**Sidewalk delivery robot: product brief**

**Who needs it**
- Restaurants and small shops that send meals and groceries to customers nearby. A remote pilot drives the robot over the mobile network.
- The first robots must be with customers this season. Their feedback will change details, so nothing should tie us to one shape for years.
- A small street crew looks after the robots with hand tools.

**Job**
- 5 kg payload: a carrier bag with a base of 260 x 180 mm, 280 mm tall
- Top speed 6 km/h, the permit's limit
- 5 hours on a charge
- Climbs 10 degree ramps loaded, and holds there with the power off
- Stops within 1 m of the command
- Turns round inside a 1 m circle
- Passes over objects 50 mm high

**Size and mass**
- At most 480 mm wide, 900 mm long and 1.4 m high
- At most 40 kg empty, for two people to lift into a van
- Warning light at least 1 m above the ground

**People**
- The cargo stays locked on the way and opens for the customer within 3 s
- The moving cover pushes a hand with 50 N at most; no finger reaches its drive (ISO 13857)
- Stays upright under a 30 N push at 1 m height
- The pilot sees all round, and obstacles are sensed all round
- A face with eyes that can change
- A bystander can stop it with a palm
- If it dies, the crew can open it and roll it away

**Surroundings**
- Rain, spray and uneven paving

**Volume and making**
- 40 a year
- The maker is a small equipment builder with welding, woodwork, machining, sheet metal and assembly, and suppliers for castings, composites, mouldings, pressings, rubber, printed parts, coatings and electronics.

**Design reasoning**

**What the pavement asks of each wheel**

I take 35 kg for the robot and 5 kg for the cargo, so 392 N on four wheels, or 98 N each. On a 10 degree ramp the slope pulls with 392 x sin 10° = 68 N. On 100 mm wheel radius that is 1.7 N·m a wheel, and about 2 N·m with rolling drag. Uneven paving can leave the robot on two diagonal wheels, so brakes, axles and bearings are sized for 196 N a wheel.

**Turning inside a metre**

Steered wheels come first to mind. With a 260 mm wheelbase and 30 degrees of lock, the centre of the turn lies 260 / tan 30° = 450 mm to the side. The outer flank then sweeps 660 mm, a circle of 1.3 m. So the four wheels are fixed and the robot steers by skidding. Its front corners sweep a circle of about 0.87 m.

Skidding sets the wheelbase. The tyres scrub sideways 130 mm ahead of and behind the middle, and the drive works 184 mm to the side. At a friction of 0.85 that asks at most 98 x 0.85 x 130/184 x 0.1 = 5.9 N·m a wheel, and more with a longer wheelbase. The tyres set the lower end: two of 200 mm in line need more than 200 mm, while the push at 1 m height, 30 N·m against 35 kg, needs only 175 mm. I take 260 mm.

**Wheels, motors and brakes**

The tyres are 200 mm pneumatics. The axle is at 100 mm and the chassis underside at 67 mm. A 150 mm tyre would bring the same chassis down to 42 mm, below the 50 mm object.

Each wheel has a bought 80 W brushless motor with an 18:1 planetary gearbox, 3 N·m rated and 8 N·m peak. At 3,000 rpm it turns the wheel at 167 rpm, or 6.3 km/h, and the drivers hold it to 6. Two motors lie end to end across the chassis, with 36 mm between their brakes.

The spring-applied brakes give 0.25 x 18 = 4.5 N·m at each wheel. Two wheels hold 9 N·m against the ramp's 6.8. All four brake with 180 N.

The gearbox carries no wheel load. A hollow stub axle in stainless 420 runs in two 6804 bearings, 17 mm apart in a turned 6061 housing. On two wheels in a skid turn the outer bearing sees 196 x 40.5/17 + 167 x 100/17 = 1.45 kN, against a static rating of about 2.3 kN. The split 6061 rims come off with one nut, and two halves of one pattern clamp the tyre.

**A body that can change next month**

A moulded shell would need large tools before anyone has used the robot. The body is therefore 2 mm 5052 aluminium, laser cut and folded, where a change is a new cutting file. The face, with band, chin, wings and front deck, is one sheet. Bends stop short of corners where they meet, and screws go into clinch nuts. The rear panel laps over the sides and lifts off backwards.

The chassis is a 3 mm channel with two TIG-welded ends. It bolts under the floor pan through 2 mm spacers, which leave the 3 mm foam gasket squeezed by a third. Two bulkheads divide the body into an electronics nose, a 402 mm cargo bay and a narrow rear bay.

**Opening the cargo beside a customer**

A hinged lid of 401 x 465 mm is a sail. A 15 m/s gust puts about 30 N on it, or 6 N·m at the hinge, twice what a small 3 N·m gear motor gives. So the lid slides 300 mm to the left on two ball slides, edge-on to the wind. The price is free space on that side.

A 48-tooth pinion of module 1 drives a stainless rack. At full torque it would push with 3 / 0.024 = 125 N, so the bridge limits the current to give 40 N. At 120 mm/s the lid opens in 2.5 s. A printed guard encloses pinion and mesh, and rail and rack run through it in grooves. With the lid fully open, a rack that ended four teeth past the pinion would leave its groove empty for 19 mm, and the pinion's edge within a fingertip's reach. So it ends eleven teeth past, just outside the guard. With the lid shut it stops 5 mm short of the lock's bolt.

A sprung bolt locks the front rail without power. A keyed cable draws it, and the gears let a hand push the lid open.

The open lid leaves 290 mm, and a vacuum-formed ABS tub with a 284 mm rim lifts straight out. With the tub out, the crew reaches the battery hatch and the fuses.

**Seeing and being seen**

A 25 x 25 x 2 mm tube in 6063 carries four cameras, the antenna and the beacon. Pushed at its top, the loaded robot tips sideways at 392 x 0.184 / 1.22 = 59 N. That bends the mast with 40 N·m at deck height, or 31 MPa. A milled foot holds it, and the rear bulkhead's top flange stays it 107 mm higher.

A lidar on the mast's top would scan over small children. So it stands behind the mast just above the deck, where the mast shades 27 degrees ahead. The face camera and five laser rangers in the front band look there. A 64 x 32 LED matrix shows the eyes.

The window is routed polycarbonate. Bezel, carriers and mast head are printed in PA12: at 40 a year, pockets and screw seats then need no mould. The screw holes of bezel and display carrier are wide, to take up the prints' scatter.

**Power, stopping and a dead robot**

The pack holds 25.2 V x 30 Ah = 756 Wh. Driving takes 105 W, so five hours use 525 Wh, or 69 %. It sits low between the axles. Drivers, converters, computer, modem and hub are bought; the power, control and range boards are our own.

The palm button on the rear panel opens the supply of contactor and brakes, and stops the lid. A keyed knob at the rear pulls all four brakes off through two Bowden cables. A switch on each brake lever lies in the stop chain, so a robot with released brakes can't be armed.

Motor cables stay in the chassis. Two trunks rise through slit rubber entries, and no electric lead crosses a driven joint. The front panel's leads have slack for 250 mm and the rear panel's for 150 mm, so either panel comes off alone.

**Putting it together**

Hubs, chassis, bulkheads and panels are built up on the bench. The front bulkhead goes on the floor pan and the chassis under it, then rear bulkhead, apron, ledge, sides, mast, rear panel and front panel. Slides and lid follow, and the rack is set on the pinion with the lid in place. Battery, hatch and tub go in through the open lid, and the wheels go on last.

**Check against the brief**

- Volume, 40 a year: met. The tub's form is the only large shaping tool.
- First robots this season: not shown. The extra rangers and stronger gear motors have still to be chosen, and their delivery times asked.
- Payload and bag: met. The tub has a flat floor of 267 x 187 mm, and 321 mm up to the lid.
- 6 km/h: met, with 6.3 km/h at 3,000 rpm.
- 5 hours: met by the sum above, with 31 % left.
- 10 degree ramp: met, 2 N·m of 3; on two diagonal wheels 4 N·m, for which the 8 N·m peak serves briefly. Holding: met, also on two wheels.
- Stop within 1 m: 0.31 m on the level and 0.5 m down the ramp, plus the network's delay and the brakes' closing time, with four wheels gripping. With the rear pair sliding, the ramp takes 0.9 m, and the limit isn't shown to be kept (see below). To be tested.
- 1 m circle: met in size, and in torque on even ground. On two diagonal wheels a spot turn asks about 10 to 12 N·m, over the 8 N·m peak: missed there, and the pilot must roll into the turn. Gear motors and drivers must give 12 N·m at the wheel for a moment, which may cost mass and some of the room between the brakes. Which motor does it, and how long and heavy it is, has still to be worked out. The drivers will give that torque only in spot turns: in a straight start or stop, 240 N from one pair of wheels pitches the loaded robot if its centre of mass lies above 130 x 392/240 = 212 mm.
- 50 mm objects: met between the wheels, with 67 mm under the chassis. Climbing one with a wheel: to be tested.
- Size: met, 425 x 774 x 1,220 mm with the lid shut. Mass: 35 kg, to be weighed.
- Light: met, from 1,159 mm up.
- 30 N push: it tips at about 45 N fore and aft if the centre of mass lies midway between the axles. To be tested.
- Lock: met. 3 s: met at the rated speeds, 0.1 s for the bolt and 2.5 s for the lid. Hand force: set to 40 N, to be tested. Fingers: met over all of the travel, where no gap that leads to pinion or mesh is over 4 mm wide.
- Sight all round: to be tested, since each of the mast's four cameras must take in at least 90 degrees. Sensing: the lidar scans one plane, 580 mm up, and misses 27 degrees ahead. Lower obstacles are left to rangers and cameras, to be tested. The rangers only look ahead, and a crawling child at the sides or the tail is left to the cameras alone: missed there. Sides and tail need rangers too, and I have yet to work out how many, where they look through the panels, and how their leads reach the control board.
- Face: met, by the LED matrix. Palm stop: met, by a 30 mm head 495 mm up at the tail. Opening and rolling when dead: met, by the keyed cable and the keyed knob.
- Upkeep with hand tools: met for wheels, front and rear panels, battery and fuses, all behind plain nuts and screws.
- Rain and spray: seals, drains and filters are there; to be tested.

Two weak spots are my own trade, and both stay open. There is no suspension but the air in the tyres. The loaded robot must be driven over uneven paving before release, and if it fails there, one axle must be made to rock. And a full brake stop takes load off the rear wheels until they slide. With the centre of mass 300 mm up and a friction of 0.85, they add only 38 N to the front pair's 90 N, and the stop down the ramp takes 0.9 m instead of 0.5. The robot pitches over only if its centre of mass lies above 130 x 392/90 = 566 mm, higher than the deck, since the front pair brakes alone once the rear wheels lift. The first one must be weighed for both, and its stop measured down the ramp. At 6 km/h the last 0.08 m leaves only 0.05 s for network and brakes, so unless the centre of mass proves lower, the front brakes need more torque before release.

The model that follows has neither the rangers at sides and tail nor the stronger gear motors. Both hold up its release.

design.py (build123d, millimetres) builds the pieces and their assembly, and ends with product, the parts list, where each made piece names the folder of its shop programs. Its other words: bodies: what moves as one, the first standing still; joins: how the copies of a body hold; joints: a tree, each at 0 in the pose drawn; stops: copies that meet at the end of a range; couples: gears, screws, belts and cables; followers: pushed along until they touch; rolls: how it runs on the floor; springs: their two ends; cables: drawn only; order: each copy with the way it comes from, and how far; show: about six seconds of the product at work; along: threaded on before the wire is fixed; bends: pressed aside as the other moves; carries: the load of its use; yearly: how many are made in a year; spec: the ratings, loads, sizes and flows of such a product; drives: what moves each axis; tools: tool points with their payload. Part 1 of 5:

FILE: design.py
"""Sidewalk delivery robot: a folded aluminium body on a skid-steered chassis, with a cargo lid that slides out to its left."""

import math
from collections import namedtuple

from build123d import *

# x runs to the robot's left and y to its rear, from the floor midway between the wheels. The body's panels share that datum.

sin = lambda degrees: math.sin(math.radians(degrees))
cos = lambda degrees: math.cos(math.radians(degrees))
tan = lambda degrees: math.tan(math.radians(degrees))
SIDES = (1, -1)  # left, right
UP, DOWN, FRONT, BACK, LEFT, RIGHT = (0, 0, 1), (0, 0, -1), (0, -1, 0), (0, 1, 0), (1, 0, 0), (-1, 0, 0)
ON_BASE = (Align.CENTER, Align.CENTER, Align.MIN)
UNDER_TOP = (Align.CENTER, Align.CENTER, Align.MAX)

# ---- Sheet and fasteners
SKIN = 2  # cut edges are broken 0.2 to 0.5, by brush or tumbler, and drawn square
PLATE = 3  # chassis sheet
BEND_RADIUS = {SKIN: 2, PLATE: 4}
RELIEF = 1.5  # a bend stops this short of a corner where it meets another
SEAM = 0.8  # from a wing's edge to its mitre
FLANGE = 24
CLEAR = {3: 3.4, 4: 4.5, 5: 5.5, 6: 6.6}  # ISO 273 medium
COARSE_M3 = 3.6  # ISO 273 coarse, where the printed display carrier meets the face and the matrix
PITCH = {2: 0.4, 3: 0.5, 4: 0.7, 5: 0.8, 6: 1, 10: 1.5}
CLINCH = {3: (4.2, 6.3, 1.5), 4: (5.4, 7.9, 2), 6: (8.7, 11, 4)}  # shank, body, height
INSERT = {3: (4, 5), 4: (5, 6)}  # hole, length
RIVET_HOLE = 4.2
WASHER_T = 0.5  # ISO 7089, M3
PILOT = 1.7  # for 2.2 tapping screws
GROMMET_HOLE, ENTRY_HOLE, SMALL_GROMMET_HOLE = 30, 32, 15  # each passes the plugs of its leads
LEAD_HOLE = 8

# ---- Body
HALF = 210
DECK = 540
SILL = 210  # lower edge of the sides
FLOOR = 164  # underside of the floor pan
SKIRT = 152
NOSE = -398
TAIL = 300
TAIL_BEVEL = 20
BROW = 262  # where the face meets the band
LIP = 213  # where the band meets the chin
FACE_HALF = 170
FACE_LEAN = 19
CHIN_LEAN = 38
WING_FOLD = 50
CHIN_CORNER = 25
FRONT_DECK_END = -168
FRONT_WALL = -157  # cargo side of the front bulkhead
REAR_WALL = 245  # cargo side of the rear bulkhead
TOP_FLANGE = 178  # inner edge of the sides' top flanges
NOTCH = 492  # lower edge of the left side's opening for the lid
NOTCH_END = 250
SIDE_SCREW_Y = (-170, 262)
SIDE_SCREW_Z = (266, 375, 484)
POST_SCREW_Z = 520  # a fourth screw holds the left side behind its notch
WING_SCREW_V = (39, 146, 253)
BEVEL_SCREW_Z = SIDE_SCREW_Z[::2]
BEVEL_TAB = 26  # of each side, under the tail's bevel
DECK_SCREWS = ((192, -234), (186, -260))
FOOT_RIVET_X, FOOT_RIVET_Y = (-90, -30, 30, 90), -215  # ahead of the chassis's gasket
SILL_RIVET_Y = (-300, -200, -70, 70, 200)
GUTTER_Z, GUTTER_FALL = 531, 8  # the front bulkhead's top flange sheds water into the cargo bay, which is drained
GUTTER_SEAL, GUTTER_SEAL_AT = (354, 6, 6), 19  # the deck squeezes it by a quarter
WELL_GAP = 0.5  # from the wheel wells to the rear panel
WING = (HALF - FACE_HALF) / cos(WING_FOLD)
SIDE_END = TAIL - TAIL_BEVEL
WELL = SILL + 2 * SKIN  # top of the floor pan over the wheel wells
FACE = Plane(origin=(0, NOSE, BROW), x_dir=LEFT, z_dir=(0, -cos(FACE_LEAN), sin(FACE_LEAN)))
BAND = Plane(origin=(0, NOSE, LIP), x_dir=LEFT, z_dir=FRONT)
CHIN = Plane(origin=(0, NOSE, LIP), x_dir=LEFT, z_dir=(0, -cos(CHIN_LEAN), -sin(CHIN_LEAN)))
CHIN_LENGTH = (LIP - FLOOR) / cos(CHIN_LEAN)

# ---- Face
WINDOW_V = 155  # up the face from the brow
WINDOW_W, WINDOW_H = 250, 126
WINDOW_NOTCH_W, WINDOW_NOTCH_H = 105, 28
PANE = 3
PANE_LAP, PANE_ROOM = 3.5, 0.8
BEZEL_W, BEZEL_T = 13, 5
BEZEL_BEAD_W, BEZEL_BEAD_H = 5, 6.5
BEZEL_SCREW = 8.5  # from the opening
BEZEL_CORNER_SCREW, BEZEL_SCREW_X = 6, 47  # from the opening's corners, and from the middle
BEZEL_HOLE, BEZEL_SINK_D, BEZEL_SINK = 3.8, 6.5, 1.8  # counterbore to DIN 974-1; shank and head float alike, since bezel and carrier shrink unevenly in printing
MATRIX_W, MATRIX_H, MATRIX_T, MATRIX_PITCH = 256, 128, 16, 4
MATRIX_SCREW_X, MATRIX_SCREW_Y = 110, 54
CARRIER_POCKET, CARRIER_BACK = 17, 5
CAMERA, CAMERA_T, CAMERA_SCREW = 24, 5, 9
FACE_CAMERA_V = 78  # above the window's middle
LAMP_W, LAMP_H, LAMP_SCREW, LAMP_SEAT = 72, 34, 26, 8
HEADLAMP_X, HEADLAMP_V = 131, 25
TAIL_LAMP_X, TAIL_LAMP_Z = 152, 234
SLOT_W, SLOT_H, SLOT_V = 322, 12, 24.5
SLOT_SCREW_PITCH, SLOT_SCREW_V = 107, 16
SLOT_INSERT_T = 8
SLOT_PANE, SLOT_PANE_SIZE, SLOT_PANE_DEEP, LIGHT_WALL = 1, (10, 8), 5, 1  # 0.44 of air over a VL53L1X, and a wall between its laser and its receiver
RANGER_X = (-140, -70, 0, 70, 140)
RANGE_BOARD = (310, 19)
RANGE_SCREW_X = (-105, -35, 35, 105)
RANGE_PLUG_X = -18
RANGE_BOARD_DEEP = 7  # behind the band's outside
BOARD = 1.6

# ---- Lid
LID_TRAVEL = 300
LID_TOP = 543.5
LID_RIGHT, LID_LEFT = -188, 213  # shut
LID_FRONT, LID_REAR = -212, 253
LID_APRON, LID_LIP = 489, 521  # lower edges of its turned-down side, which laps over the notch
SLIDE_Z, SLIDE_FRONT = 513.5, 204
SLIDE_L, SLIDE_H, SLIDE_DEEP, SLIDE_T = 350, 35, 12.7, 1
SLIDE_MIDDLE_H, SLIDE_DRAWER_H, SLIDE_BALL = 28, 21, 3.2
ROLLER_D, ROLLER_W, ROLLER_Y = SLIDE_DEEP - 2 * SLIDE_T, 3, 6
SLIDE_BODY_HOLES = (37, 215, 311)  # back from its front end
SLIDE_LID_HOLES = (40, 110, 165, 265)
RAIL_RIGHT, RAIL_LEFT, RAIL_STEP = -176, 208, -5
RAIL_LOW, RAIL_HIGH = 493, 498  # lower edge, left and right of the step
RAIL_TAB_W, RAIL_TAB_Z = 16, 474
RAIL_STUD_X = (-150, -72, 6, 84, 162)
RAIL_STUD_Y = -13.5
RAIL_Y = (FRONT_WALL + SLIDE_DEEP + SKIN, REAR_WALL - SLIDE_DEEP)  # rear face of each rail's web
MODULE, PINION_TEETH, BACKLASH = 1, 48, 0.1
PINION_X, PINION_W, PINION_HUB_D, PINION_HUB_L = 178, 7, 18, 14
PINION_SCREW = 6.5  # from the hub's end
GUARD_X, GUARD_BOTTOM, GUARD_TOP, GUARD_DEEP = (146, 207.5), 446, 520, 32
GUARD_PLAY = 1  # beside rail, rack and pinion, and under the slide and the rack's washers
GUARD_WALL, GUARD_GAP, GUARD_SCREW_X, GUARD_SCREW_Z = 2, 1.5, 138, (453, 467)
RACK_PITCH_Z, RACK_TEETH, RACK_W, RACK_H = 500, 112, 8, 10
RACK_PAST = 11  # teeth beyond the pinion when the lid is open, which fill the guard's groove
RACK_STUD_X, RACK_STUD_Z, RACK_WASHER_D = (-115, -25, 65, 180), 505, 7
BOLT_X, BOLT_Z, BOLT_D, BOLT_STROKE, SOLENOID_STIRRUP = -166, 515, 8, 8, 65
LIMIT_Z, LIMIT_LEAD, BUFFER_Z, BUFFER_D, BUFFER_L = 486, 62, 481, 15, 16
BOLT_PLAY, MESH_SETTING = 1.5, 0.75  # each way
LID_SEAL_W, LID_SEAL_T, LID_SEAL_BENT = 7, 0.5, 0.8  # V-strip, whose lip the lid bends down; all three drag less than 2 N
LID_SEAL_H = LID_TOP - SKIN - DECK + LID_SEAL_BENT
LID_SEAL_SITS = LID_TOP - SKIN - DECK + 0.2
LID_SEAL_L, END_SEAL_L = 394, REAR_WALL - FRONT_DECK_END - 1
PINION_R = MODULE * PINION_TEETH / 2
PINION_Z = RACK_PITCH_Z - PINION_R
RACK_L = RACK_TEETH * math.pi * MODULE
RACK_START = PINION_X - LID_TRAVEL - RACK_PAST * math.pi * MODULE

# ---- Cargo tub
LEDGE_Z, LEDGE_L, LEDGE_PLAY = 444, 412, 4.5
LEDGE_RIVET_X, LEDGE_RIVET_DROP = (-170, -60, 60, 170), 15
TUB_W, TUB_L, TUB_DEEP, TUB_CORNER, TUB_DRAFT = 256, 336, 226, 45, 3
TUB_RIM_W, TUB_RIM_L, TUB_WALL = 284, 364, 2.1  # formed from 6 mm sheet; it lifts straight out past the open lid
FINGER_HOLE, FINGER_PITCH, FINGER_DROP = 22, 32, 24
TUB_X = (LID_RIGHT + LID_TRAVEL - TOP_FLANGE) / 2
TUB_Y = (FRONT_WALL + REAR_WALL) / 2

# ---- Chassis and wheels
AXLE_Y, AXLE_Z, WHEEL_X = 130, 100, 184
TYRE_D, TYRE_W = 200, 56
TREAD_COUNT, TREAD_DEPTH = 54, 2
RIM_D, RIM_HALF, RIM_BORE = 104, 23, 86
RIM_FLANGE, BEAD_D, TYRE_BORE = 4, 92, 90  # seat of a 200 x 50 tyre, and its bead before it is stretched on
RIM_HUB, RIM_HUB_D, RIM_BOSS, RIM_BOSS_D, RIM_PCD = 11, 28, 18, 11, 74
SPOKES, SPOKE_W, SPOKE_FILLET = 6, 5, 4.2
RIM_EDGE = 1.5
VALVE_HOLE = 9
DOWEL_D, DOWEL_L, DOWEL_AT, DOWEL_HOLE, KEYWAY_PLAY = 3, 12, 10.5, 7, 0.05  # ISO 2338 pins line up the halves' bores and keyways
SPOKE_R = 41.5  # outer end of the windows
BREAK = 0.5  # lead-in chamfers
CHASSIS_HALF, CHASSIS_END, CHASSIS_BOTTOM = 135, 205, 67
GASKET, SPACER, SPACER_D = 3, 2, 11  # the bolts clamp through spacers, which leave the foam squeezed by a third
CHASSIS_TOP = FLOOR - SPACER
CHASSIS_RETURN = 26
CHASSIS_BOLT_X, CHASSIS_BOLT_Y = 118, (-140, 0, 140)
APRON_Y, APRON_HALF, APRON_BOTTOM = 218, 150, 75
RATIO = 18
GEARBOX_D, GEARBOX_L, MOTOR_L, ENCODER_L = 52, 44, 46, 10
GEARBOX_PILOT, GEARBOX_PILOT_L, GEARBOX_PCD = 32, 4.5, 45
SHAFT_D, SHAFT_L = 12, 26  # gearbox shaft and wheel seat
KEY_SHAFT, KEY_HUB = 2.5, 1.8  # depths of the keyways to DIN 6885
BRAKE_D, BRAKE_L, BRAKE_PCD = 46, 14, 40
LEVER_L, LEVER_PIVOT, LEVER_W, LEVER_T = 54, 10, 5, 2  # the brakes' release levers
LEVER_EYE, LEVER_BOSS_D, LEVER_BOSS_L = 13, 9.5, 4  # seat and pilot of the return spring
LEVER_SWITCH, LEVER_SWITCH_AT, LEVER_SWITCH_GAP = (5.8, 12.8, 6.5), 29, 0.2  # subminiature microswitch, on a lug of the brake
SWITCH_PITCH, SWITCH_HOLE_UP, SWITCH_LUG_THREAD = 6.5, 1.5, 5.5
PLUNGER_D, PLUNGER_L, PLUNGER_TRAVEL = 1.6, 3, 0.7  # the lever holds it down so far, and the contact opens within a seventh of the pull
ADJUSTER_THREAD, ADJUSTER_OUT, ADJUSTER_HEAD, ADJUSTER_CUP = 5, 8, 7, 5
RETURN_D, RETURN_WIRE, RETURN_COILS, RETURN_FREE = 12, 1, 12.5, 54  # 6 N with the brakes on, 10 N with them released
BEARING_BORE, BEARING_D, BEARING_W = 20, 32, 7  # 6804
AXLE_SEAT, HOUSING_SEAT = BEARING_BORE + 0.005, BEARING_D + 0.01  # k5 for the turning ring, H7 for the standing one; bearings with C3 clearance
SEAL_BORE, SEAL_W = 22, 7  # DIN 3760 22 x 32 x 7
CLIP_GROOVE, CLIP_GROOVE_W, CLIP_T = 19, 1.3, 1.2  # DIN 471 20 x 1.2
AXLE_THREAD, THREAD_RELIEF_D, THREAD_RELIEF_W, SEAT_PLAY = 10, 7.7, 2.4, 0.03
# Along an axle, from the outside of the chassis wall:
HOUSING_D, HOUSING_L, HOUSING_NOSE_D, HOUSING_NOSE = 56, 29, 36, 37
HOUSING_SHOULDER_D, END_FLOAT = 29, 0.1
SPIGOT_D, SPIGOT_L = 35, 2.7  # reaches through the wall, and takes 3.2 of the gearbox's pilot
INNER_BEARING, OUTER_BEARING = 5, 22
SLEEVE_D, SLEEVE_BORE = 24, 20.1  # between the inner rings
SLEEVE_L = OUTER_BEARING - INNER_BEARING - BEARING_W
AXLE_START, AXLE_END, AXLE_BORE_END, AXLE_RELIEF_D, AXLE_RELIEF_W = 2, 75, 25, 16.4, 4
MOTOR_KEY = 12  # middle of the gearbox's key
WHEEL_AT = WHEEL_X - CHASSIS_HALF
BATTERY_W, BATTERY_L, BATTERY_H = 160, 146, 80  # 42 cells 21700
STRAP_W, STRAP_SCREW_X, STRAP_SCREW_Y = 80, 28, 90
PAD, PAD_SQUEEZED = 6, 4
HATCH_X, HATCH_Y, HATCH_LAP, HATCH_BOLT_Y = 86, 103, 22, (-100, 0, 100)  # half sizes of the opening in the floor pan, under the tub
HATCH_Z = FLOOR + SKIN + SPACER
DRAIN_X, DRAIN_Y, DRAIN_D = 139, (-145, 210), 5
DRIVER_W, DRIVER_H, DRIVER_T, DRIVER_Z = 150, 60, 22, 116

# ---- Mast and lidar
MAST, MAST_WALL, MAST_Y = 25, 2, 267.5
MAST_PLAY, STAY_PLAY = 0.8, 1  # in its foot and collar, and in the rear bulkhead's top flange; the tube is up to 0.3 over, and coated
STAY_Z, STAY_W = DECK - SKIN - 1, 47
MAST_SEAL, MAST_SEAL_T, MAST_SEAL_BOND, MAST_KEY_HOLE = 37, 3, 0.2, 10
MAST_BOTTOM, MAST_TOP = 385, 1066
FOOT_Z, FOOT_W, FOOT_H, FOOT_T, FOOT_SQUARE, FOOT_LEAD = 430, 66, 76, 20, 50, 2
FOOT_BASE = MAST_Y - MAST / 2 - REAR_WALL - SKIN
COLLAR, COLLAR_L, COLLAR_BOLT = 36, 36, 20
HEAD_D, HEAD_CONE, HEAD_TOP, HEAD_WALL = 76, 10, 92, 2.5  # heights from the mast's top
HEAD_SEAM = 74
HEAD_SPIGOT, HEAD_CORE, HEAD_CORE_TOP, HEAD_CAMERA = 20, 32, 62, 44
EYE_D, EYE_PANE_D, EYE_PANE, EYE_SEAT = 13, 16, 1, 36.5  # the head cameras' windows
BEACON_D, BEACON_SCREW, BEACON_THREAD = 62, 20, 8.5
BEACON_GASKET, BEACON_SEAT = 1, 0.8  # free and squeezed
HEIGHT = 1220
LIDAR_Y, LIDAR_Z, LIDAR_D, LIDAR_BASE, LIDAR_H = 332, 541, 74, 15, 57
LIDAR_SCREW = 13
LIDAR_LEAD_DROP, LIDAR_LEAD_HOLE = 20, 17.5
BRACKET_W, BRACKET_H, BRACKET_L = 48, 40, 62

# ---- Electronics
TRAY_W, TRAY_H, TRAY_Z, MOUNT = 310, 220, 325, 15
TRAY_Y = FRONT_WALL - SKIN - MOUNT - SKIN  # its front face
STANDOFF = 10
CONTROL_BOARD, CONTROL_AT = (140, 90), (-45, 272)
POWER_BOARD, POWER_AT = (160, 100), (0, 300)
BOARD_HOLE_IN = 5
COMPUTER, COMPUTER_AT = (110, 90, 48), (-62, 380)
MODEM, MODEM_AT = (84, 80, 26), (68, 380)
DISPLAY_DRIVER, DISPLAY_DRIVER_AT = (56, 64, 16), (82, 272)
CONVERTER, CONVERTER_X, CONVERTER_Z = (52, 60, 24), 138, 330
USB_HUB, USB_HUB_AT, USB_PORTS, USB_PORT_Z = (98, 44, 18), (-115, 470), 7, 7
USB_SHELL, USB_LOCK = (8.25, 2.4, 6.65), 6  # USB Type-C plug, and its locking screw's place beside it
USB_GRIP, USB_PLUG_L = (12, 13, 24), 35
BRAKE_RESISTOR, BRAKE_RESISTOR_AT = (56, 28, 16), (-140, 262)
FUSE_WINDOW, FUSE_WINDOW_AT = (48, 54), (-41, 3)  # in the rear bulkhead, as it lies behind the power board
FUSE_COVER_DEEP, FUSE_COVER_WALL, FUSE_COVER_LAP = 16, 2, 3
ROOF_W, ROOF_Z, ROOF_L, ROOF_FALL, ROOF_SCREW = 176, 360, 48, 8, (60, 373)  # over the power board
EAR = 6  # from a unit's case to its screws
SPEAKER_AT, SPEAKER_D, SPEAKER_HOLE, SPEAKER_PCD, SPEAKER_T = (-85, -300), 86, 62, 75, 6
FAN_AT, FAN, FAN_T, FAN_PITCH, FAN_GUARD = (80, -262), 60, 15, 50, 1
OUTLET_AT, FILTER, FILTER_T, FILTER_MAT, FILTER_SEAT = (0, -262), 64, 7, (46, 4), 3
MICROPHONE_AT, MICROPHONE_HOLE = (10, -325), 10
SWITCH_Y, MAIN_SWITCH_X, BUTTON_HOLE, M16_HOLE = 263, -50, 19.2, 16.2
SOCKET_X, SOCKET_Z = 70, 463  # the charging socket stands in the dry, under the lid and above the tub's rim
SOCKET_FLANGE, SOCKET_NOSE_D, SOCKET_NOSE, SOCKET_DEEP = 3, 12, 10, 18
CAP_WALL, CAP_GRIP = 1.5, 0.35
STOP_X, STOP_Z = 140, 495  # on the rear panel, where a palm strikes it
HANDLE_X, HANDLE_Z = -98, 142  # the brakes' release, in the chassis's rear wall
KNOB_D, KNOB_L, KNOB_STEM, KNOB_HOLE = 20, 12, 28, 26  # it stands out through the apron
LID_RELEASE_AT, RELEASE_PULL, RELEASE_DEEP = (-133, -250), 8, 24
SHEATH_D, SHEATH_PITCH, SHEATH_R, WIRE_D = 4, 7, 45, 1.5  # Bowden cables, and the radius of their bends
TRUNK_Y, TRUNK_Z, POWER_LANE, SIGNAL_LANE, DROP_LANE = 160, 198, 27, 120, 100  # cable ways

BATTERY_PLUG, DRIVER_PLUGS, DRIVER_END_PLUG = (62, 70), (23, 50), 17
RISERS = {  # side, place in that side's cable entry, and diameter
    "battery": (1, 5, 0, 8), "bus": (1, -4, 4, 4), "front brake": (1, 4, 9, 4),
    "rear driver": (-1, 4, -1, 7), "front driver": (-1, -5, 2, 7), "rear brake": (-1, 1, 8, 4),
}
POWER_PLUGS = {  # on the board
    "battery": (-32, -36), "rear driver": (14, -36), "front driver": (42, -36), "tail lamps": (-58, -42), "charge": (-66, -24), "stop": (-71, -6), "5 V": (-70, 12),
    "resistor": (66, -8), "main switch": (68, 12), "12 V": (68, 28), "tail": (-56, 42), "bus": (-22, 42), "front brake": (-6, 42), "rear brake": (24, 42), "link": (56, 42),
}
FUSES = {"motors": (-32, -16), "charge": (-52, 10), "logic": (-32, 10), "chain": (-32, 22)}  # on the power board's back
FUSE_HOLDER_PEG = 2.4  # under the motors' fuse
POWER_POST = (-9, 21)  # a fifth standoff, beside the fuses
CONTROL_PLUGS = {  # on the board
    "12 V": (-55, -38), "link": (-38, -38), "speaker": (-10, -38), "right headlamp": (1, -38), "rangers": (21, -38), "microphone": (42, -38), "left headlamp": (53, -38),
    "fan": (62, -24), "beacon": (62, 0), "tail": (62, 16),
    "bolt": (-54, 38), "lid shut": (-42, 38), "computer": (-28, 38), "serial": (-11, 36), "modem": (8, 38), "lid open": (30, 38), "lid motor": (50, 38),
}


# ---- Units from their data sheets
PARALLEL_KEY_B = 4  # width
PARALLEL_KEY_H = 4  # height
PARALLEL_KEY_L = 16  # length over the round ends
PARALLEL_KEY_CHAMFER = 0.2  # chamfer of the long edges

PLANETARY_GEAR_MOTOR_D = 36  # gearbox diameter
PLANETARY_GEAR_MOTOR_MOTOR = 35.8  # motor diameter
PLANETARY_GEAR_MOTOR_GEAR = 39.5  # gearbox length
PLANETARY_GEAR_MOTOR_CAN = 57  # motor length behind it
PLANETARY_GEAR_MOTOR_ENC = 14  # encoder's length behind the motor, without its plug
PLANETARY_GEAR_MOTOR_SHAFT = 8  # shaft diameter
PLANETARY_GEAR_MOTOR_FLAT = 7  # shaft thickness at the flat
PLANETARY_GEAR_MOTOR_CUT = 15  # length of the flat
PLANETARY_GEAR_MOTOR_E = 20  # shaft length from the front face
PLANETARY_GEAR_MOTOR_BOSS = 22  # centring boss diameter
PLANETARY_GEAR_MOTOR_BH = 2.5  # centring boss height
PLANETARY_GEAR_MOTOR_PCD = 28  # bolt circle
PLANETARY_GEAR_MOTOR_MS = 3  # thread of the holes
PLANETARY_GEAR_MOTOR_DEEP = 7  # depth of the holes

EMERGENCY_STOP_D = 16  # threaded body in the hole
EMERGENCY_STOP_THREAD_L = 9.5  # its length
EMERGENCY_STOP_COLLAR = 20  # collar diameter
EMERGENCY_STOP_COLLAR_H = 5  # collar height
EMERGENCY_STOP_HEAD = 30  # mushroom head diameter
EMERGENCY_STOP_HEAD_H = 14  # head height
EMERGENCY_STOP_RISE = 27  # head's top above the panel
EMERGENCY_STOP_TRAVEL = 4  # travel to the latch
EMERGENCY_STOP_NUT = 20  # fixing ring diameter
EMERGENCY_STOP_NUT_H = 4  # fixing ring height
EMERGENCY_STOP_DEEP = 28  # depth behind the panel's front, without solder tabs
EMERGENCY_STOP_BLOCK_W = 8.8  # width of one contact block
EMERGENCY_STOP_BLOCK_L = 17.8  # length of the contact blocks
EMERGENCY_STOP_TERM_W = 2.8  # solder tab's width
EMERGENCY_STOP_TERM_T = 0.5  # solder tab's thickness
EMERGENCY_STOP_TERM_L = 6  # solder tab's length

PANEL_PUSH_BUTTON_BARREL = 19  # barrel thread, major diameter
PANEL_PUSH_BUTTON_HEAD = 22  # head diameter
PANEL_PUSH_BUTTON_HEAD_H = 2  # head height
PANEL_PUSH_BUTTON_BUTTON = 14.5  # button diameter
PANEL_PUSH_BUTTON_RAISE = 0.3  # how far the button stands above the head
PANEL_PUSH_BUTTON_TRAVEL = 2.5  # button travel
PANEL_PUSH_BUTTON_THREAD_L = 16  # threaded length behind the panel's front
PANEL_PUSH_BUTTON_DEPTH = 30  # depth behind the panel's front, without the tabs
PANEL_PUSH_BUTTON_TABS = [[-4.75, 0], [0, 0], [4.75, 0]]  # tabs' places, x and y
PANEL_PUSH_BUTTON_TAB_L = 7  # tab length
PANEL_PUSH_BUTTON_NUT = 22  # nut across flats

BLIND_RIVET_D = 4  # body diameter
BLIND_RIVET_GRIP = 2 * SKIN  # stack that it is set in
BLIND_RIVET_HEAD = 8.4  # head diameter
BLIND_RIVET_RIM = 0.6  # thickness of the head's rim, over the sheet
BLIND_RIVET_CROWN = 1.7  # height of the head over the sheet
BLIND_RIVET_BULB = 5.8  # diameter of the set blind end
BLIND_RIVET_MANDREL = 2.45  # mandrel diameter

# ======== Places


def spot(point, way):
    """A fastener's place: where its head bears, with z pointing out of the work."""
    return Location(Plane(origin=point, z_dir=way))


def on(plane, x, y, z=0):
    return plane.location * Pos(x, y, z)


def wing_depth(w, under=0):
    """How far a wing lies behind its panel, w from the fold and under its outside by so much."""
    return w * sin(WING_FOLD) + under * cos(WING_FOLD)


def wing(plane, side, v, w, under=0):
    """A point on a wing of the front panel, v along the fold."""
    return plane.from_local_coords((side * (FACE_HALF + w * cos(WING_FOLD) - under * sin(WING_FOLD)), v, -wing_depth(w, under)))


def wing_spot(plane, side, v, w):
    return spot(wing(plane, side, v, w), wing(plane, side, v, w) - wing(plane, side, v, w, 1))


def up_face(z, depth=0):
    """How far up the face the height z is reached, at a depth behind it."""
    return (z - BROW + depth * sin(FACE_LEAN)) / cos(FACE_LEAN)


def corners_of(size, inset=0):
    return [(a * (size[0] / 2 - inset), b * (size[1] / 2 - inset)) for a in SIDES for b in SIDES]


def ears_of(size):
    return [(a * (size[0] / 2 + EAR), b * (size[1] / 2 - 2 * EAR)) for a in SIDES for b in SIDES]


def ring_of(diameter, count, start=0):
    return [(diameter / 2 * cos(start + 360 / count * k), diameter / 2 * sin(start + 360 / count * k)) for k in range(count)]


def facing_front(x, y, z):
    return Location(Plane(origin=(x, y, z), x_dir=LEFT, z_dir=FRONT))


def facing_back(x, y, z):
    return Location(Plane(origin=(x, y, z), x_dir=RIGHT, z_dir=BACK))


FLIP = Rot(180, 0, 0)
OPEN = Pos(LID_TRAVEL, 0, 0)
WHEELS = {"front left": (1, -1), "front right": (-1, -1), "rear left": (1, 1), "rear right": (-1, 1)}
AXLES = [Location(Plane(origin=(a * CHASSIS_HALF, b * AXLE_Y, AXLE_Z), x_dir=UP, z_dir=(a, 0, 0))) for a, b in WHEELS.values()]
MOTORS = [axle * Pos(0, 0, -PLATE) for axle in AXLES]
BRAKES = [motor * Pos(0, 0, -GEARBOX_L - MOTOR_L - ENCODER_L) * FLIP for motor in MOTORS]
HUBS = [axle * Pos(0, 0, WHEEL_AT) for axle in AXLES]
BRAKE_HOLES = ring_of(BRAKE_PCD, 3, 60)
LEVER_REST = LEVER_PIVOT - LEVER_T / 2
SWITCH_SEAT = Pos(LEVER_SWITCH_AT + LEVER_SWITCH[0] / 2, 0, LEVER_REST - LEVER_SWITCH_GAP - LEVER_SWITCH[2])
SWITCH_HOLES = [spot((LEVER_SWITCH[0] / 2, s * SWITCH_PITCH / 2, SWITCH_HOLE_UP), LEFT) for s in SIDES]
LUG_HOLES = [SWITCH_SEAT * hole * Pos(0, 0, -LEVER_SWITCH[0]) for hole in SWITCH_HOLES]
BRAKE_SWITCHES = [brake * SWITCH_SEAT for brake in BRAKES]
PLUNGERS = [switch * Pos(0, 0, LEVER_SWITCH[2] + LEVER_SWITCH_GAP) for switch in BRAKE_SWITCHES]
ADJUSTERS = [brake * Pos(LEVER_L, 0, LEVER_REST) * FLIP for brake in BRAKES]
RETURN_L = 2 * (BRAKES[0].position.X - LEVER_REST - LEVER_T)
RETURNS = [brake * Pos(LEVER_L, 0, LEVER_REST + LEVER_T) for brake in BRAKES[::2]]
DRIVERS = [facing_back(0, PLATE - CHASSIS_END, DRIVER_Z), facing_front(0, CHASSIS_END - PLATE, DRIVER_Z)]
CHASSIS_ENDS = [facing(0, y, (CHASSIS_BOTTOM + CHASSIS_TOP) / 2) for facing, y in ((facing_back, -CHASSIS_END), (facing_front, CHASSIS_END))]
CHASSIS_HOLES = [(s * CHASSIS_BOLT_X, y) for s in SIDES for y in CHASSIS_BOLT_Y]
HATCH_HOLES = [*((s * (HATCH_X + HATCH_LAP / 2), y) for s in SIDES for y in HATCH_BOLT_Y), *((0, s * (HATCH_Y + HATCH_LAP / 2)) for s in SIDES)]
BATTERY_Z = CHASSIS_BOTTOM + PLATE + SKIN
WINDOW = on(FACE, 0, WINDOW_V)
CARRIER_FLOOR = -SKIN - CARRIER_POCKET
SLOT = on(BAND, 0, SLOT_V)
HEADLAMPS = [on(FACE, side * HEADLAMP_X, HEADLAMP_V) for side in SIDES]
TAIL_LAMPS = [facing_back(side * TAIL_LAMP_X, TAIL, TAIL_LAMP_Z) for side in SIDES]
HEAD = Pos(0, MAST_Y, MAST_TOP)
HEAD_CAMERAS = [Rot(0, 0, 90 * k) * facing_front(0, -HEAD_CORE / 2, HEAD_CAMERA) for k in range(4)]
CAMERAS = [WINDOW * Pos(0, FACE_CAMERA_V, CARRIER_FLOOR), *(HEAD * place for place in HEAD_CAMERAS)]
CAMERA_HOLES = [(s * CAMERA_SCREW, s * CAMERA_SCREW) for s in SIDES]
FOOT = facing_back(0, REAR_WALL + SKIN, FOOT_Z)
LIDAR = Pos(0, LIDAR_Y, LIDAR_Z)
SLIDES = [Location(Plane(origin=(SLIDE_FRONT, y, SLIDE_Z), x_dir=LEFT, z_dir=way)) for y, way in ((FRONT_WALL, BACK), (REAR_WALL, FRONT))]
ROLLER = Pos(-SLIDE_L / 2, ROLLER_Y, SLIDE_DEEP / 2) * Rot(-90, 0, 0)  # in the middle rail
RAILS = [OPEN * Pos(0, y, 0) for y in RAIL_Y]
LID_MOTOR = Location(Plane(origin=(PINION_X, FRONT_WALL - SKIN, PINION_Z), x_dir=LEFT, z_dir=BACK))
LID_MOTOR_HOLES = ring_of(PLANETARY_GEAR_MOTOR_PCD, 4, 45)
LID_MOTOR_PLUG = (0, -0.2 * PLANETARY_GEAR_MOTOR_MOTOR, -PLANETARY_GEAR_MOTOR_GEAR - PLANETARY_GEAR_MOTOR_CAN - PLANETARY_GEAR_MOTOR_ENC - 2)
PINION = LID_MOTOR * Pos(0, 0, PLANETARY_GEAR_MOTOR_BH + 1)
GUTTER = Pos(0, FRONT_WALL, GUTTER_Z) * Rot(-GUTTER_FALL, 0, 0)
RACK = OPEN * Pos(RACK_START, RAIL_Y[0], RACK_PITCH_Z)
BOLT = facing_front(BOLT_X, FRONT_WALL - SKIN, BOLT_Z)
LIMITS = [facing_back(RAIL_RIGHT + RAIL_TAB_W / 2 + x, FRONT_WALL, LIMIT_Z) * Rot(0, 0, turn) for x, turn in ((0, 0), (LID_TRAVEL, 180))]
BUFFERS = [facing_front(x, REAR_WALL, BUFFER_Z) for x in (RAIL_RIGHT - BUFFER_D / 2, RAIL_RIGHT + RAIL_TAB_W + LID_TRAVEL + BUFFER_D / 2)]
LEDGE_FLANGES = [Pos(0, FRONT_WALL, LEDGE_Z), Pos(0, REAR_WALL, LEDGE_Z) * Rot(0, 0, 180)]
FINGER_HOLES = [spot((x * FINGER_PITCH / 2, y * (TUB_L / 2 + TUB_WALL), -FINGER_DROP), (0, y, 0)) for x in SIDES for y in SIDES]
TRAY = facing_front(0, TRAY_Y, TRAY_Z)
MOUNT_HOLES = corners_of((TRAY_W - 30, TRAY_H - 80))
on_tray = lambda at: TRAY * Pos(at[0], at[1] - TRAY_Z, 0)
UNITS = [(on_tray(COMPUTER_AT), COMPUTER), (on_tray(MODEM_AT), MODEM), (on_tray(DISPLAY_DRIVER_AT), DISPLAY_DRIVER)]
CONVERTERS = [facing_back(side * CONVERTER_X, REAR_WALL + SKIN, CONVERTER_Z) for side in SIDES]
HUB = facing_back(USB_HUB_AT[0], REAR_WALL + SKIN, USB_HUB_AT[1])
HUB_PORTS = [Pos((k - (USB_PORTS - 1) / 2) * USB_HUB[0] / USB_PORTS, -USB_HUB[1] / 2, USB_PORT_Z) * Rot(90, 0, 0) for k in range(USB_PORTS)]
RESISTOR = facing_back(BRAKE_RESISTOR_AT[0], REAR_WALL + SKIN, BRAKE_RESISTOR_AT[1])
RESISTOR_HOLES = [(s * (BRAKE_RESISTOR[0] / 2 + EAR), 0) for s in SIDES]
RESISTOR_GLAND = spot((-BRAKE_RESISTOR[0] / 2, 0, BRAKE_RESISTOR[2] / 2 + SKIN), RIGHT)
CONTROL = on_tray(CONTROL_AT) * Pos(0, 0, STANDOFF - SKIN)
POWER = facing_back(POWER_AT[0], REAR_WALL + STANDOFF, POWER_AT[1])
POWER_HOLES = [*corners_of(POWER_BOARD, BOARD_HOLE_IN), POWER_POST]
FUSE_COVER = POWER * Pos(*FUSE_WINDOW_AT, -STANDOFF) * FLIP
FUSE_COVER_HOLES = [(0, s * (FUSE_WINDOW[1] / 2 + FUSE_COVER_LAP + EAR)) for s in SIDES]
RANGE = SLOT * Pos(0, 0, -RANGE_BOARD_DEEP - BOARD)
under_floor = lambda x, y: Pos(x, y, FLOOR) * FLIP
SPEAKER = under_floor(*SPEAKER_AT)
FAN_PLACE = Pos(*FAN_AT, FLOOR + SKIN)
FILTERS = [under_floor(*FAN_AT), under_floor(*OUTLET_AT)]
FILTER_HOLES = corners_of((FAN_PITCH, FAN_PITCH))
BUTTON = under_floor(MAIN_SWITCH_X, SWITCH_Y)
SOCKET = facing_front(SOCKET_X, REAR_WALL, SOCKET_Z)
HANDLE = facing_back(HANDLE_X, CHASSIS_END, HANDLE_Z)
LID_RELEASE = under_floor(*LID_RELEASE_AT)
STOP = facing_back(STOP_X, TAIL, STOP_Z)
ENTRIES = [under_floor(s * POWER_LANE, TRUNK_Y) for s in SIDES]
FRONT_GROMMETS = [facing_back(s * SIGNAL_LANE, FRONT_WALL, TRUNK_Z) for s in SIDES]
REAR_GROMMETS = [facing_front(s * x, REAR_WALL, TRUNK_Z) for x in (POWER_LANE, SIGNAL_LANE) for s in SIDES]
LIMIT_GROMMETS = [place * Pos(-LIMIT_LEAD, 0, 0) for place in LIMITS]
LIDAR_GROMMET = facing_front(0, TAIL - SKIN, LIDAR_Z - LIDAR_LEAD_DROP)
BEZEL_HOLES = [
    *((s * (WINDOW_W / 2 + BEZEL_SCREW), k * (WINDOW_H / 2 - BEZEL_CORNER_SCREW)) for s in SIDES for k in (-1, 0, 1)),
    *((s * (WINDOW_W / 2 - BEZEL_CORNER_SCREW), k * (WINDOW_H / 2 + BEZEL_SCREW)) for s in SIDES for k in SIDES),
    *((s * BEZEL_SCREW_X, y) for s in SIDES for y in (-WINDOW_H / 2 - BEZEL_SCREW, WINDOW_H / 2 + WINDOW_NOTCH_H + BEZEL_SCREW)),
    *((s * (WINDOW_NOTCH_W / 2 + BEZEL_SCREW), WINDOW_H / 2 + BEZEL_SCREW) for s in SIDES),
]
SLOT_PANES = [(x + s * (LIGHT_WALL + SLOT_PANE_SIZE[0] + 0.5) / 2, 0) for x in RANGER_X for s in SIDES]
DOWEL_HOLES = [(0, s * DOWEL_AT) for s in SIDES]
MATRIX_HOLES = corners_of((2 * MATRIX_SCREW_X, 2 * MATRIX_SCREW_Y))
SLOT_HOLES = [(k * SLOT_SCREW_PITCH, s * SLOT_SCREW_V) for k in (-1.5, -0.5, 0.5, 1.5) for s in SIDES]
DRIVER_HOLES = corners_of((DRIVER_W, DRIVER_H), 8)
LIMIT_HOLES = (9, 17)
BOLT_HOLES = (-16, 16)
MAST_HOLES = [(0, s * FOOT_SQUARE / 2) for s in SIDES]


def at(place, points, z=0, flip=False):
    return [place * Pos(x, y, z) * (FLIP if flip else Pos()) for x, y in points]


# Each set of fasteners: its places, what goes in from the head's side, the thickness that it clamps, what holds it behind, and the copy which carries that.
# Screws in metal threads that have no locknut go in with medium threadlocker; those that pierce the chassis or its roof have sealant under their heads too.
Fixing = namedtuple("Fixing", "places screw grip nut host", defaults=(None, None, None))
M4X8, M4X10, M3X8 = "Button screw M4x8", "Button screw M4x10", "Button screw M3x8"
NUT3, NUT4, RIVET = "Clinch nut M3", "Clinch nut M4", "Blind rivet"
FIXINGS = {}
for hand, s in (("Left", 1), ("Right", -1)):
    panel = f"{hand} side panel-1"
    FIXINGS |= {
        f"{hand} wings": Fixing([*(wing_spot(FACE, s, v, 34) for v in WING_SCREW_V), wing_spot(BAND, s, 26, 31), wing_spot(CHIN, s, -33, 27)], M4X8, 2 * SKIN, NUT4, panel),
        f"{hand} front deck": Fixing([spot((s * x, y, DECK), UP) for x, y in (*DECK_SCREWS, *([(197, -190)] if s < 0 else []))], M4X8, 2 * SKIN, NUT4, panel),
        f"{hand} rear deck": Fixing([spot((s * 195, 270, DECK), UP)], M4X8, 2 * SKIN, NUT4, panel),
        f"{hand} side front": Fixing([spot((s * HALF, SIDE_SCREW_Y[0], z), (s, 0, 0)) for z in SIDE_SCREW_Z], M4X8, 2 * SKIN, NUT4, "Front bulkhead-1"),
        f"{hand} side rear": Fixing([spot((s * HALF, SIDE_SCREW_Y[1], z), (s, 0, 0)) for z in (*SIDE_SCREW_Z, *([POST_SCREW_Z] if s > 0 else []))], M4X8, 2 * SKIN, NUT4, "Rear bulkhead-1"),
        f"{hand} bevel": Fixing([spot((s * (HALF - TAIL_BEVEL / 2), TAIL - TAIL_BEVEL / 2, z), (s, 1, 0)) for z in BEVEL_SCREW_Z], M4X8, 2 * SKIN, NUT4, panel),
        f"{hand} sill": Fixing([spot((s * (HALF - 18), y, SILL), DOWN) for y in SILL_RIVET_Y], RIVET),
    }
for k, name in enumerate(WHEELS):
    FIXINGS |= {
        f"{name} housing": Fixing(at(AXLES[k], ring_of(GEARBOX_PCD, 4, 45), HOUSING_L), "Cap screw M5x40"),
        f"{name} brake": Fixing(at(BRAKES[k], BRAKE_HOLES, BRAKE_L), "Button screw M3x20"),
        f"{name} switch": Fixing([BRAKE_SWITCHES[k] * hole for hole in SWITCH_HOLES], "Cap screw M2x10"),
        f"{name} rim": Fixing(at(HUBS[k], ring_of(RIM_PCD, SPOKES, 30), RIM_BOSS), "Cap screw M4x45", 2 * RIM_BOSS, "Locknut M4"),
    }
for k, end in enumerate(("Front", "Rear")):
    FIXINGS |= {
        f"{end} driver": Fixing(at(DRIVERS[k], DRIVER_HOLES, -PLATE, True), "Black screw M4x10"),
        f"{end} ledge": Fixing([LEDGE_FLANGES[k] * spot((x, SKIN, -LEDGE_RIVET_DROP), BACK) for x in LEDGE_RIVET_X], RIVET),
        f"{end} slide": Fixing(at(SLIDES[k], [(-x, 0) for x in SLIDE_BODY_HOLES], SLIDE_T), "Button screw M4x6", SLIDE_T + SKIN, NUT4, f"{end} bulkhead-1"),
        f"{end} rail": Fixing(at(OPEN * SLIDES[k], [(-x, 0) for x in SLIDE_LID_HOLES], SLIDE_DEEP - SLIDE_T, True), "Button screw M4x6", SLIDE_T + SKIN, NUT4, f"Lid rail-{k + 1}"),
        f"{end} lid studs": Fixing(at(RAILS[k], [(x, RAIL_STUD_Y) for x in RAIL_STUD_X], LID_TOP), "Flush stud M4x10", 2 * SKIN, "Locknut M4"),
    }
FIXINGS |= {
    "chin": Fixing([on(CHIN, s * 93, -32) for s in SIDES], M4X8, 2 * SKIN, NUT4, "Floor pan-1"),
    "tail": Fixing([spot((s * 115, TAIL - 14, FLOOR - SKIN), DOWN) for s in SIDES], M4X8, 2 * SKIN, NUT4, "Floor pan-1"),
    "bulkhead foot": Fixing([spot((x, FOOT_RIVET_Y, FLOOR), DOWN) for x in FOOT_RIVET_X], RIVET),
    "apron": Fixing([spot((x, REAR_WALL - 12, FLOOR - SKIN), DOWN) for x in (-120, -60, 60, 120)], M4X10, 3 * SKIN, NUT4, "Rear bulkhead-1"),
    "chassis": Fixing(at(Pos(), CHASSIS_HOLES, FLOOR + SKIN), "Button screw M6x12", SKIN + SPACER + PLATE, "Clinch nut M6", "Chassis-1"),
    "hatch": Fixing(at(Pos(), HATCH_HOLES, HATCH_Z + SKIN), "Button screw M6x12", SPACER + 2 * SKIN, "Clinch nut M6", "Floor pan-1"),
    "strap": Fixing(at(Pos(), corners_of((2 * STRAP_SCREW_X, 2 * STRAP_SCREW_Y)), CHASSIS_BOTTOM, True), "Flush stud M4x15", PLATE + 2 * SKIN, "Locknut M4"),
    "speaker": Fixing(at(SPEAKER, ring_of(SPEAKER_PCD, 4, 45), SPEAKER_T - 2), "Black screw M3x10", SPEAKER_T - 2 + SKIN, NUT3, "Floor pan-1"),
    "fan": Fixing(at(FILTERS[0], FILTER_HOLES, FILTER_SEAT), "Button screw M4x30", FILTER_SEAT + SKIN + FAN_T + FAN_GUARD, "Locknut M4"),
    "outlet": Fixing(at(FILTERS[1], FILTER_HOLES, FILTER_SEAT), M4X10, FILTER_SEAT + SKIN, NUT4, "Floor pan-1"),
    "bezel": Fixing(at(WINDOW, BEZEL_HOLES, BEZEL_T - BEZEL_SINK), "Black screw M3x10", BEZEL_T - BEZEL_SINK + SKIN, "Insert M3", "Display carrier-1"),
    "matrix": Fixing(at(WINDOW, MATRIX_HOLES, CARRIER_FLOOR - CARRIER_BACK, True), "Black screw M3x10"),
    "face camera": Fixing(at(CAMERAS[0], CAMERA_HOLES, CAMERA_T), "Tapping screw 2.2x9.5"),
    "head cameras": Fixing([p for place in CAMERAS[1:] for p in at(place, CAMERA_HOLES, CAMERA_T)], "Tapping screw 2.2x9.5"),

    "slot": Fixing(at(SLOT, SLOT_HOLES), M4X8, SKIN, "Insert M4", "Slot insert-1"),
    "range board": Fixing(at(RANGE, [(x, 0) for x in RANGE_SCREW_X], 0, True), "Tapping screw 2.2x6.5"),
    "headlamps": Fixing([p for lamp in HEADLAMPS for p in at(lamp, [(s * LAMP_SCREW, 0) for s in SIDES], LAMP_SEAT)], "Button screw M3x12", LAMP_SEAT + SKIN, NUT3, "Front panel-1"),
    "tail lamps": Fixing([p for lamp in TAIL_LAMPS for p in at(lamp, [(s * LAMP_SCREW, 0) for s in SIDES], LAMP_SEAT)], "Button screw M3x12", LAMP_SEAT + SKIN, NUT3, "Rear panel-1"),
    "lidar bracket": Fixing([spot((s * 12, TAIL + SKIN, LIDAR_Z - 29), BACK) for s in SIDES], M4X8, 2 * SKIN, NUT4, "Rear panel-1"),
    "lidar": Fixing(at(LIDAR, corners_of((2 * LIDAR_SCREW, 2 * LIDAR_SCREW)), -SKIN, True), M3X8),
    "foot": Fixing(at(FOOT, corners_of((FOOT_SQUARE, FOOT_SQUARE)), -SKIN, True), "Button screw M5x12"),
    "mast": Fixing(at(FOOT, MAST_HOLES, FOOT_BASE + MAST_WALL), "Button screw M5x12"),
    "collar": Fixing([HEAD * spot((COLLAR / 2, 0, -COLLAR_BOLT), LEFT)], "Cap screw M4x45", COLLAR, "Locknut M4"),
    "head cover": Fixing([HEAD * Rot(0, 0, 120 * k) * spot((0, HEAD_D / 2 - 1, (HEAD_CONE + HEAD_SPIGOT) / 2), BACK) for k in range(3)], "Tapping screw 2.2x6.5"),
    "beacon": Fixing(at(HEAD, [(s * BEACON_SCREW, 0) for s in SIDES], HEAD_TOP - HEAD_WALL, True), "Black screw M3x10"),
    "lid motor": Fixing(at(LID_MOTOR, LID_MOTOR_HOLES, SKIN), M3X8),
    "guard": Fixing([spot((GUARD_SCREW_X, FRONT_WALL + PLATE, z), BACK) for z in GUARD_SCREW_Z], M3X8, PLATE + SKIN, NUT3, "Front bulkhead-1"),
    "rack": Fixing([RAILS[0] * spot((x, -SKIN, RACK_STUD_Z), FRONT) for x in RACK_STUD_X], "Flush stud M3x15", SKIN + RACK_W + WASHER_T, "Locknut M3"),
    "bolt": Fixing(at(BOLT, [(x, 0) for x in BOLT_HOLES], -SKIN, True), M3X8),
    "limits": Fixing([p for place in LIMITS for p in at(place, [(-x, 0) for x in LIMIT_HOLES], 8.5)], "Button screw M3x12", 8.5 + SKIN, NUT3, "Front bulkhead-1"),
    "buffers": Fixing([place * Pos(0, 0, BUFFER_L) for place in BUFFERS], "Button screw M4x20", BUFFER_L + SKIN, NUT4, "Rear bulkhead-1"),
    "mounts": Fixing(at(TRAY, MOUNT_HOLES, -2 * SKIN - MOUNT, True), "Button screw M4x6"),
    "tray": Fixing(at(TRAY, MOUNT_HOLES), "Button screw M4x6"),
    "units": Fixing([p for place, size in UNITS for p in at(place, ears_of(size), SKIN)], M3X8, 2 * SKIN, NUT3, "Electronics tray-1"),
    "converters": Fixing([p for place in CONVERTERS for p in at(place, ears_of(CONVERTER), SKIN)], M3X8, 2 * SKIN, NUT3, "Rear bulkhead-1"),
    "hub": Fixing(at(HUB, ears_of(USB_HUB), SKIN), M3X8, 2 * SKIN, NUT3, "Rear bulkhead-1"),
    "resistor": Fixing(at(RESISTOR, RESISTOR_HOLES, SKIN), M3X8, 2 * SKIN, NUT3, "Rear bulkhead-1"),
    "fuse cover": Fixing(at(FUSE_COVER, FUSE_COVER_HOLES, PLATE), M3X8, PLATE + SKIN, NUT3, "Rear bulkhead-1"),
    "roof": Fixing([spot((s * ROOF_SCREW[0], REAR_WALL + 2 * SKIN, ROOF_SCREW[1]), BACK) for s in SIDES], M3X8, 2 * SKIN, NUT3, "Rear bulkhead-1"),
    "control board": Fixing(at(CONTROL, corners_of(CONTROL_BOARD, BOARD_HOLE_IN), BOARD), M3X8, BOARD + STANDOFF, "Standoff M3x10", "Electronics tray-1"),
    "power board": Fixing(at(POWER, POWER_HOLES, BOARD), M3X8, BOARD + STANDOFF, "Standoff M3x10", "Rear bulkhead-1"),
}


def places(*sets, on_piece=Pos()):
    """The places of these sets of fasteners, as seen from a piece that stands at on_piece."""
    return [on_piece.inverse() * place for name in sets for place in FIXINGS[name].places]


def both(*sets):
    return [f"{hand} {name}" for hand in ("Left", "Right") for name in sets]


# ======== Sheet metal


def folded(thickness, inward, *walls):
    """A sheet folded from walls. Each wall is the corners of its outside, as sharp folds would give them; a fourth number rounds a corner.
    The metal lies toward inward from the first wall. Each later wall has an edge along one of an earlier wall, where it is bent."""
    radius, planes, bends = BEND_RADIUS[thickness], [], []
    points = [[Vector(*tuple(c)[:3]) for c in wall] for wall in walls]
    edges = [list(zip(wall, wall[1:] + wall[:1])) for wall in points]
    areas = [sum((a.cross(b) for a, b in wall), Vector()).normalized() for wall in edges]
    across = [[area.cross(b - a).normalized() for a, b in wall] for area, wall in zip(areas, edges)]  # from each edge into its wall
    normals, setbacks = [areas[0] * math.copysign(1, areas[0].dot(Vector(inward)))], [[0] * len(wall) for wall in walls]

    def shared(a, b, c, d):
        way = (b - a).normalized()
        low, high = sorted(((c - a).dot(way), (d - a).dot(way)))
        return (max((c - a).cross(way).length, (d - a).cross(way).length) < 1e-4) * (min(high, (b - a).length) - max(low, 0))

    for k in range(1, len(walls)):
        _, j, m, n = max((shared(*e, *f), j, m, n) for j in range(k) for m, e in enumerate(edges[j]) for n, f in enumerate(edges[k]))
        angle, inwards = (-across[j][m]).get_angle(across[k][n]), across[k][n].dot(normals[j]) > 0
        normals.append(normals[j] * cos(angle) + across[j][m] * sin(angle) * (1 if inwards else -1))
        setbacks[j][m] = setbacks[k][n] = (radius + thickness * inwards) * tan(angle / 2)
        bends.append((j, m, k, n, angle, inwards))

    def trimmed(k, n):
        """Corner n of wall k, once the edges beside it are set back for their bends."""
        p, q, dot = setbacks[k][n - 1], setbacks[k][n], across[k][n - 1].dot(across[k][n])
        return points[k][n] + (across[k][n - 1] * (p - q * dot) + across[k][n] * (q - p * dot)) / (1 - dot * dot)

    with BuildPart() as sheet:
        for k, wall in enumerate(walls):
            plane = Plane(origin=points[k][0], z_dir=normals[k])
            flat = [plane.to_local_coords(trimmed(k, n)) for n in range(len(wall))]
            with BuildSketch(plane) as outline:
                Polygon(*[(p.X, p.Y) for p in flat], align=None)
                for p, corner in zip(flat, wall):
                    if len(tuple(corner)) > 3:
                        fillet(outline.vertices().sort_by_distance(p)[0], corner[3])
            extrude(amount=thickness, dir=normals[k])
        for j, m, k, n, angle, inwards in bends:
            start, way = trimmed(j, m), across[j][m].cross(normals[j]) * (-1 if inwards else 1)
            spans = []
            for wall, edge in ((j, m), (k, n)):
                after = (edge + 1) % len(walls[wall])
                ends = sorted(((trimmed(wall, corner) - start).dot(way), RELIEF * bool(setbacks[wall][other])) for corner, other in ((edge, edge - 1), (after, after)))
                spans.append((ends[0][0] + ends[0][1], ends[1][0] - ends[1][1]))
            low, high = max(s[0] for s in spans), min(s[1] for s in spans)
            with BuildSketch(Plane(origin=start + way * low, x_dir=way, z_dir=way.cross(normals[j]))):
                Rectangle(high - low, thickness, align=(Align.MIN, Align.MIN))
            revolve(axis=Axis(start + normals[j] * (radius + thickness if inwards else -radius), way), revolution_arc=angle)
    return sheet.part


def holes(diameter, spots, depth=8):
    with Locations(*spots):
        Hole(diameter / 2, depth)


def mirrored(half):
    """A wall that is symmetric about x = 0, from the corners of its left half."""
    return [*half, *[(-c[0], *tuple(c)[1:]) for c in reversed(half)]]


def handed(side, wall):
    return [(side * c[0], *tuple(c)[1:]) for c in map(tuple, wall)]


def window_outline(grow, corner):
    """The notched window, grown all round."""
    with BuildSketch() as outline:
        Rectangle(WINDOW_W + 2 * grow, WINDOW_H + 2 * grow)
        Rectangle(WINDOW_NOTCH_W + 2 * grow, WINDOW_H / 2 + WINDOW_NOTCH_H + grow, align=(Align.CENTER, Align.MIN))
        shoulder = lambda v: abs(v.X) < WINDOW_W / 3 and v.Y < WINDOW_H / 2 + grow + 1
        fillet(outline.vertices().filter_by(lambda v: not shoulder(v)), corner)
        fillet(outline.vertices().filter_by(shoulder), 3.5)
    return outline.sketch


def make_front_panel():
    brow, lip, top = tan(FACE_LEAN / 2), tan(CHIN_LEAN / 2), DECK - SKIN - 0.5
    depth, crown = wing_depth(WING), up_face(DECK)
    face = mirrored([tuple(wing(FACE, 1, v, 0)) for v in (0, crown)])
    band = mirrored([tuple(wing(BAND, 1, v, 0)) for v in (0, BROW - LIP)])
    chin = mirrored([tuple(wing(CHIN, 1, v, 0)) for v in (-CHIN_LENGTH, 0)])
    deck = mirrored([tuple(wing(FACE, 1, crown, 0)), (*wing(FACE, 1, up_face(DECK, depth), WING), 4), (HALF, FRONT_DECK_END, DECK, 2)])
    wings = [
        wall
        for s in SIDES
        for wall in (
            [wing(FACE, s, SEAM, 0), wing(FACE, s, depth * brow + SEAM, WING), wing(FACE, s, up_face(top, depth), WING), wing(FACE, s, up_face(top), 0)],
            [wing(BAND, s, SEAM, 0), wing(BAND, s, depth * lip + SEAM, WING), wing(BAND, s, BROW - LIP - depth * brow - SEAM, WING), wing(BAND, s, BROW - LIP - SEAM, 0)],
            [wing(CHIN, s, -CHIN_LENGTH, 0), (*wing(CHIN, s, -CHIN_LENGTH, WING), CHIN_CORNER), wing(CHIN, s, -depth * lip - SEAM, WING), wing(CHIN, s, -SEAM, 0)],
        )
    ]
    with BuildPart() as panel:
        add(folded(SKIN, BACK, face, band, chin, deck, *wings))
        extrude(WINDOW * window_outline(0, 5), amount=-SKIN, mode=Mode.SUBTRACT)
        with BuildSketch(Plane(SLOT)):
            RectangleRounded(SLOT_W, SLOT_H, 3)
        extrude(amount=-SKIN, mode=Mode.SUBTRACT)
        holes(CLEAR[4], places(*both("wings", "front deck"), "chin", "slot"), 3)
        holes(COARSE_M3, places("bezel"))
        holes(CLINCH[3][0], places("headlamps"), 12)
        holes(LEAD_HOLE, HEADLAMPS)
    return panel.part


def side_panel(hand, s):
    """A side, with three tabs that lie under the front panel's wings and one under the tail's bevel. The left one is notched for the lid."""
    brow, lip, top = tan(FACE_LEAN / 2), tan(CHIN_LEAN / 2), DECK - SKIN
    root, tip = WING + SKIN * tan(WING_FOLD), 19  # from the wings' folds
    tab = lambda plane, v, w: tuple(wing(plane, 1, v, w, SKIN))
    deep, shallow = wing_depth(root, SKIN), wing_depth(tip, SKIN)
    sill = -(LIP - SILL + deep * sin(CHIN_LEAN)) / cos(CHIN_LEAN)
    crown, foot = tab(FACE, up_face(top, deep), root), tab(CHIN, sill, root)
    rear, reach = SIDE_END - SKIN / cos(45), BEVEL_TAB * cos(45)
    notch = [(NOTCH_END, top), (NOTCH_END, NOTCH, 2), (FRONT_WALL - 1, NOTCH, 2), (FRONT_WALL - 1, top - 8), (FRONT_DECK_END, top - 8), (FRONT_DECK_END, top)] if s > 0 else []
    wall = [crown, tab(FACE, deep * brow, root), tab(BAND, deep * lip, root), foot, (HALF, rear, SILL), (HALF, rear, top), *[(HALF, *c) for c in notch]]
    tabs = [
        [tab(FACE, deep * brow + 1, root), (*tab(FACE, shallow * brow + 1, tip), 3), (*tab(FACE, up_face(top - 5, shallow), tip), 3), tab(FACE, up_face(top - 5, deep), root)],
        [tab(BAND, deep * lip + 1, root), (*tab(BAND, shallow * lip + 1, tip), 3), (*tab(BAND, BROW - LIP - shallow * brow - 1, tip), 3), tab(BAND, BROW - LIP - deep * brow - 1, root)],
        [tab(CHIN, sill, root), (*tab(CHIN, sill, tip), 3), (*tab(CHIN, -shallow * lip - 1, tip), 3), tab(CHIN, -deep * lip - 1, root)],
        [(HALF, rear, WELL + 2), (HALF - reach, rear + reach, WELL + 2, 3), (HALF - reach, rear + reach, top - 6, 3), (HALF, rear, top - 6)],
    ]
    peak = [(TOP_FLANGE, crown[1] + 2 - (HALF - TOP_FLANGE) * tan(WING_FOLD) / cos(FACE_LEAN), top, 3), (HALF, crown[1] + 2, top)]
    end = lambda y: [(HALF, y, top), (TOP_FLANGE, y, top, 3)]
    tops = [peak + end(FRONT_DECK_END), end(NOTCH_END)[::-1] + end(rear)] if s > 0 else [peak + end(rear)]
    bottom = [(HALF, foot[1] + 5, SILL), (HALF - 30, foot[1] + 5, SILL, 3), (HALF - 30, rear, SILL, 3), (HALF, rear, SILL)]
    with BuildPart() as panel:
        add(folded(SKIN, (-s, 0, 0), *[handed(s, w) for w in (wall, *tabs, *tops, bottom)]))
        holes(CLINCH[4][0], places(f"{hand} wings", f"{hand} front deck", f"{hand} rear deck", f"{hand} bevel"), 5)
        holes(CLEAR[4], places(f"{hand} side front", f"{hand} side rear"))
        holes(RIVET_HOLE, places(f"{hand} sill"))
    return panel.part


def make_left_side_panel():
    return side_panel("Left", 1)


def make_right_side_panel():
    return side_panel("Right", -1)
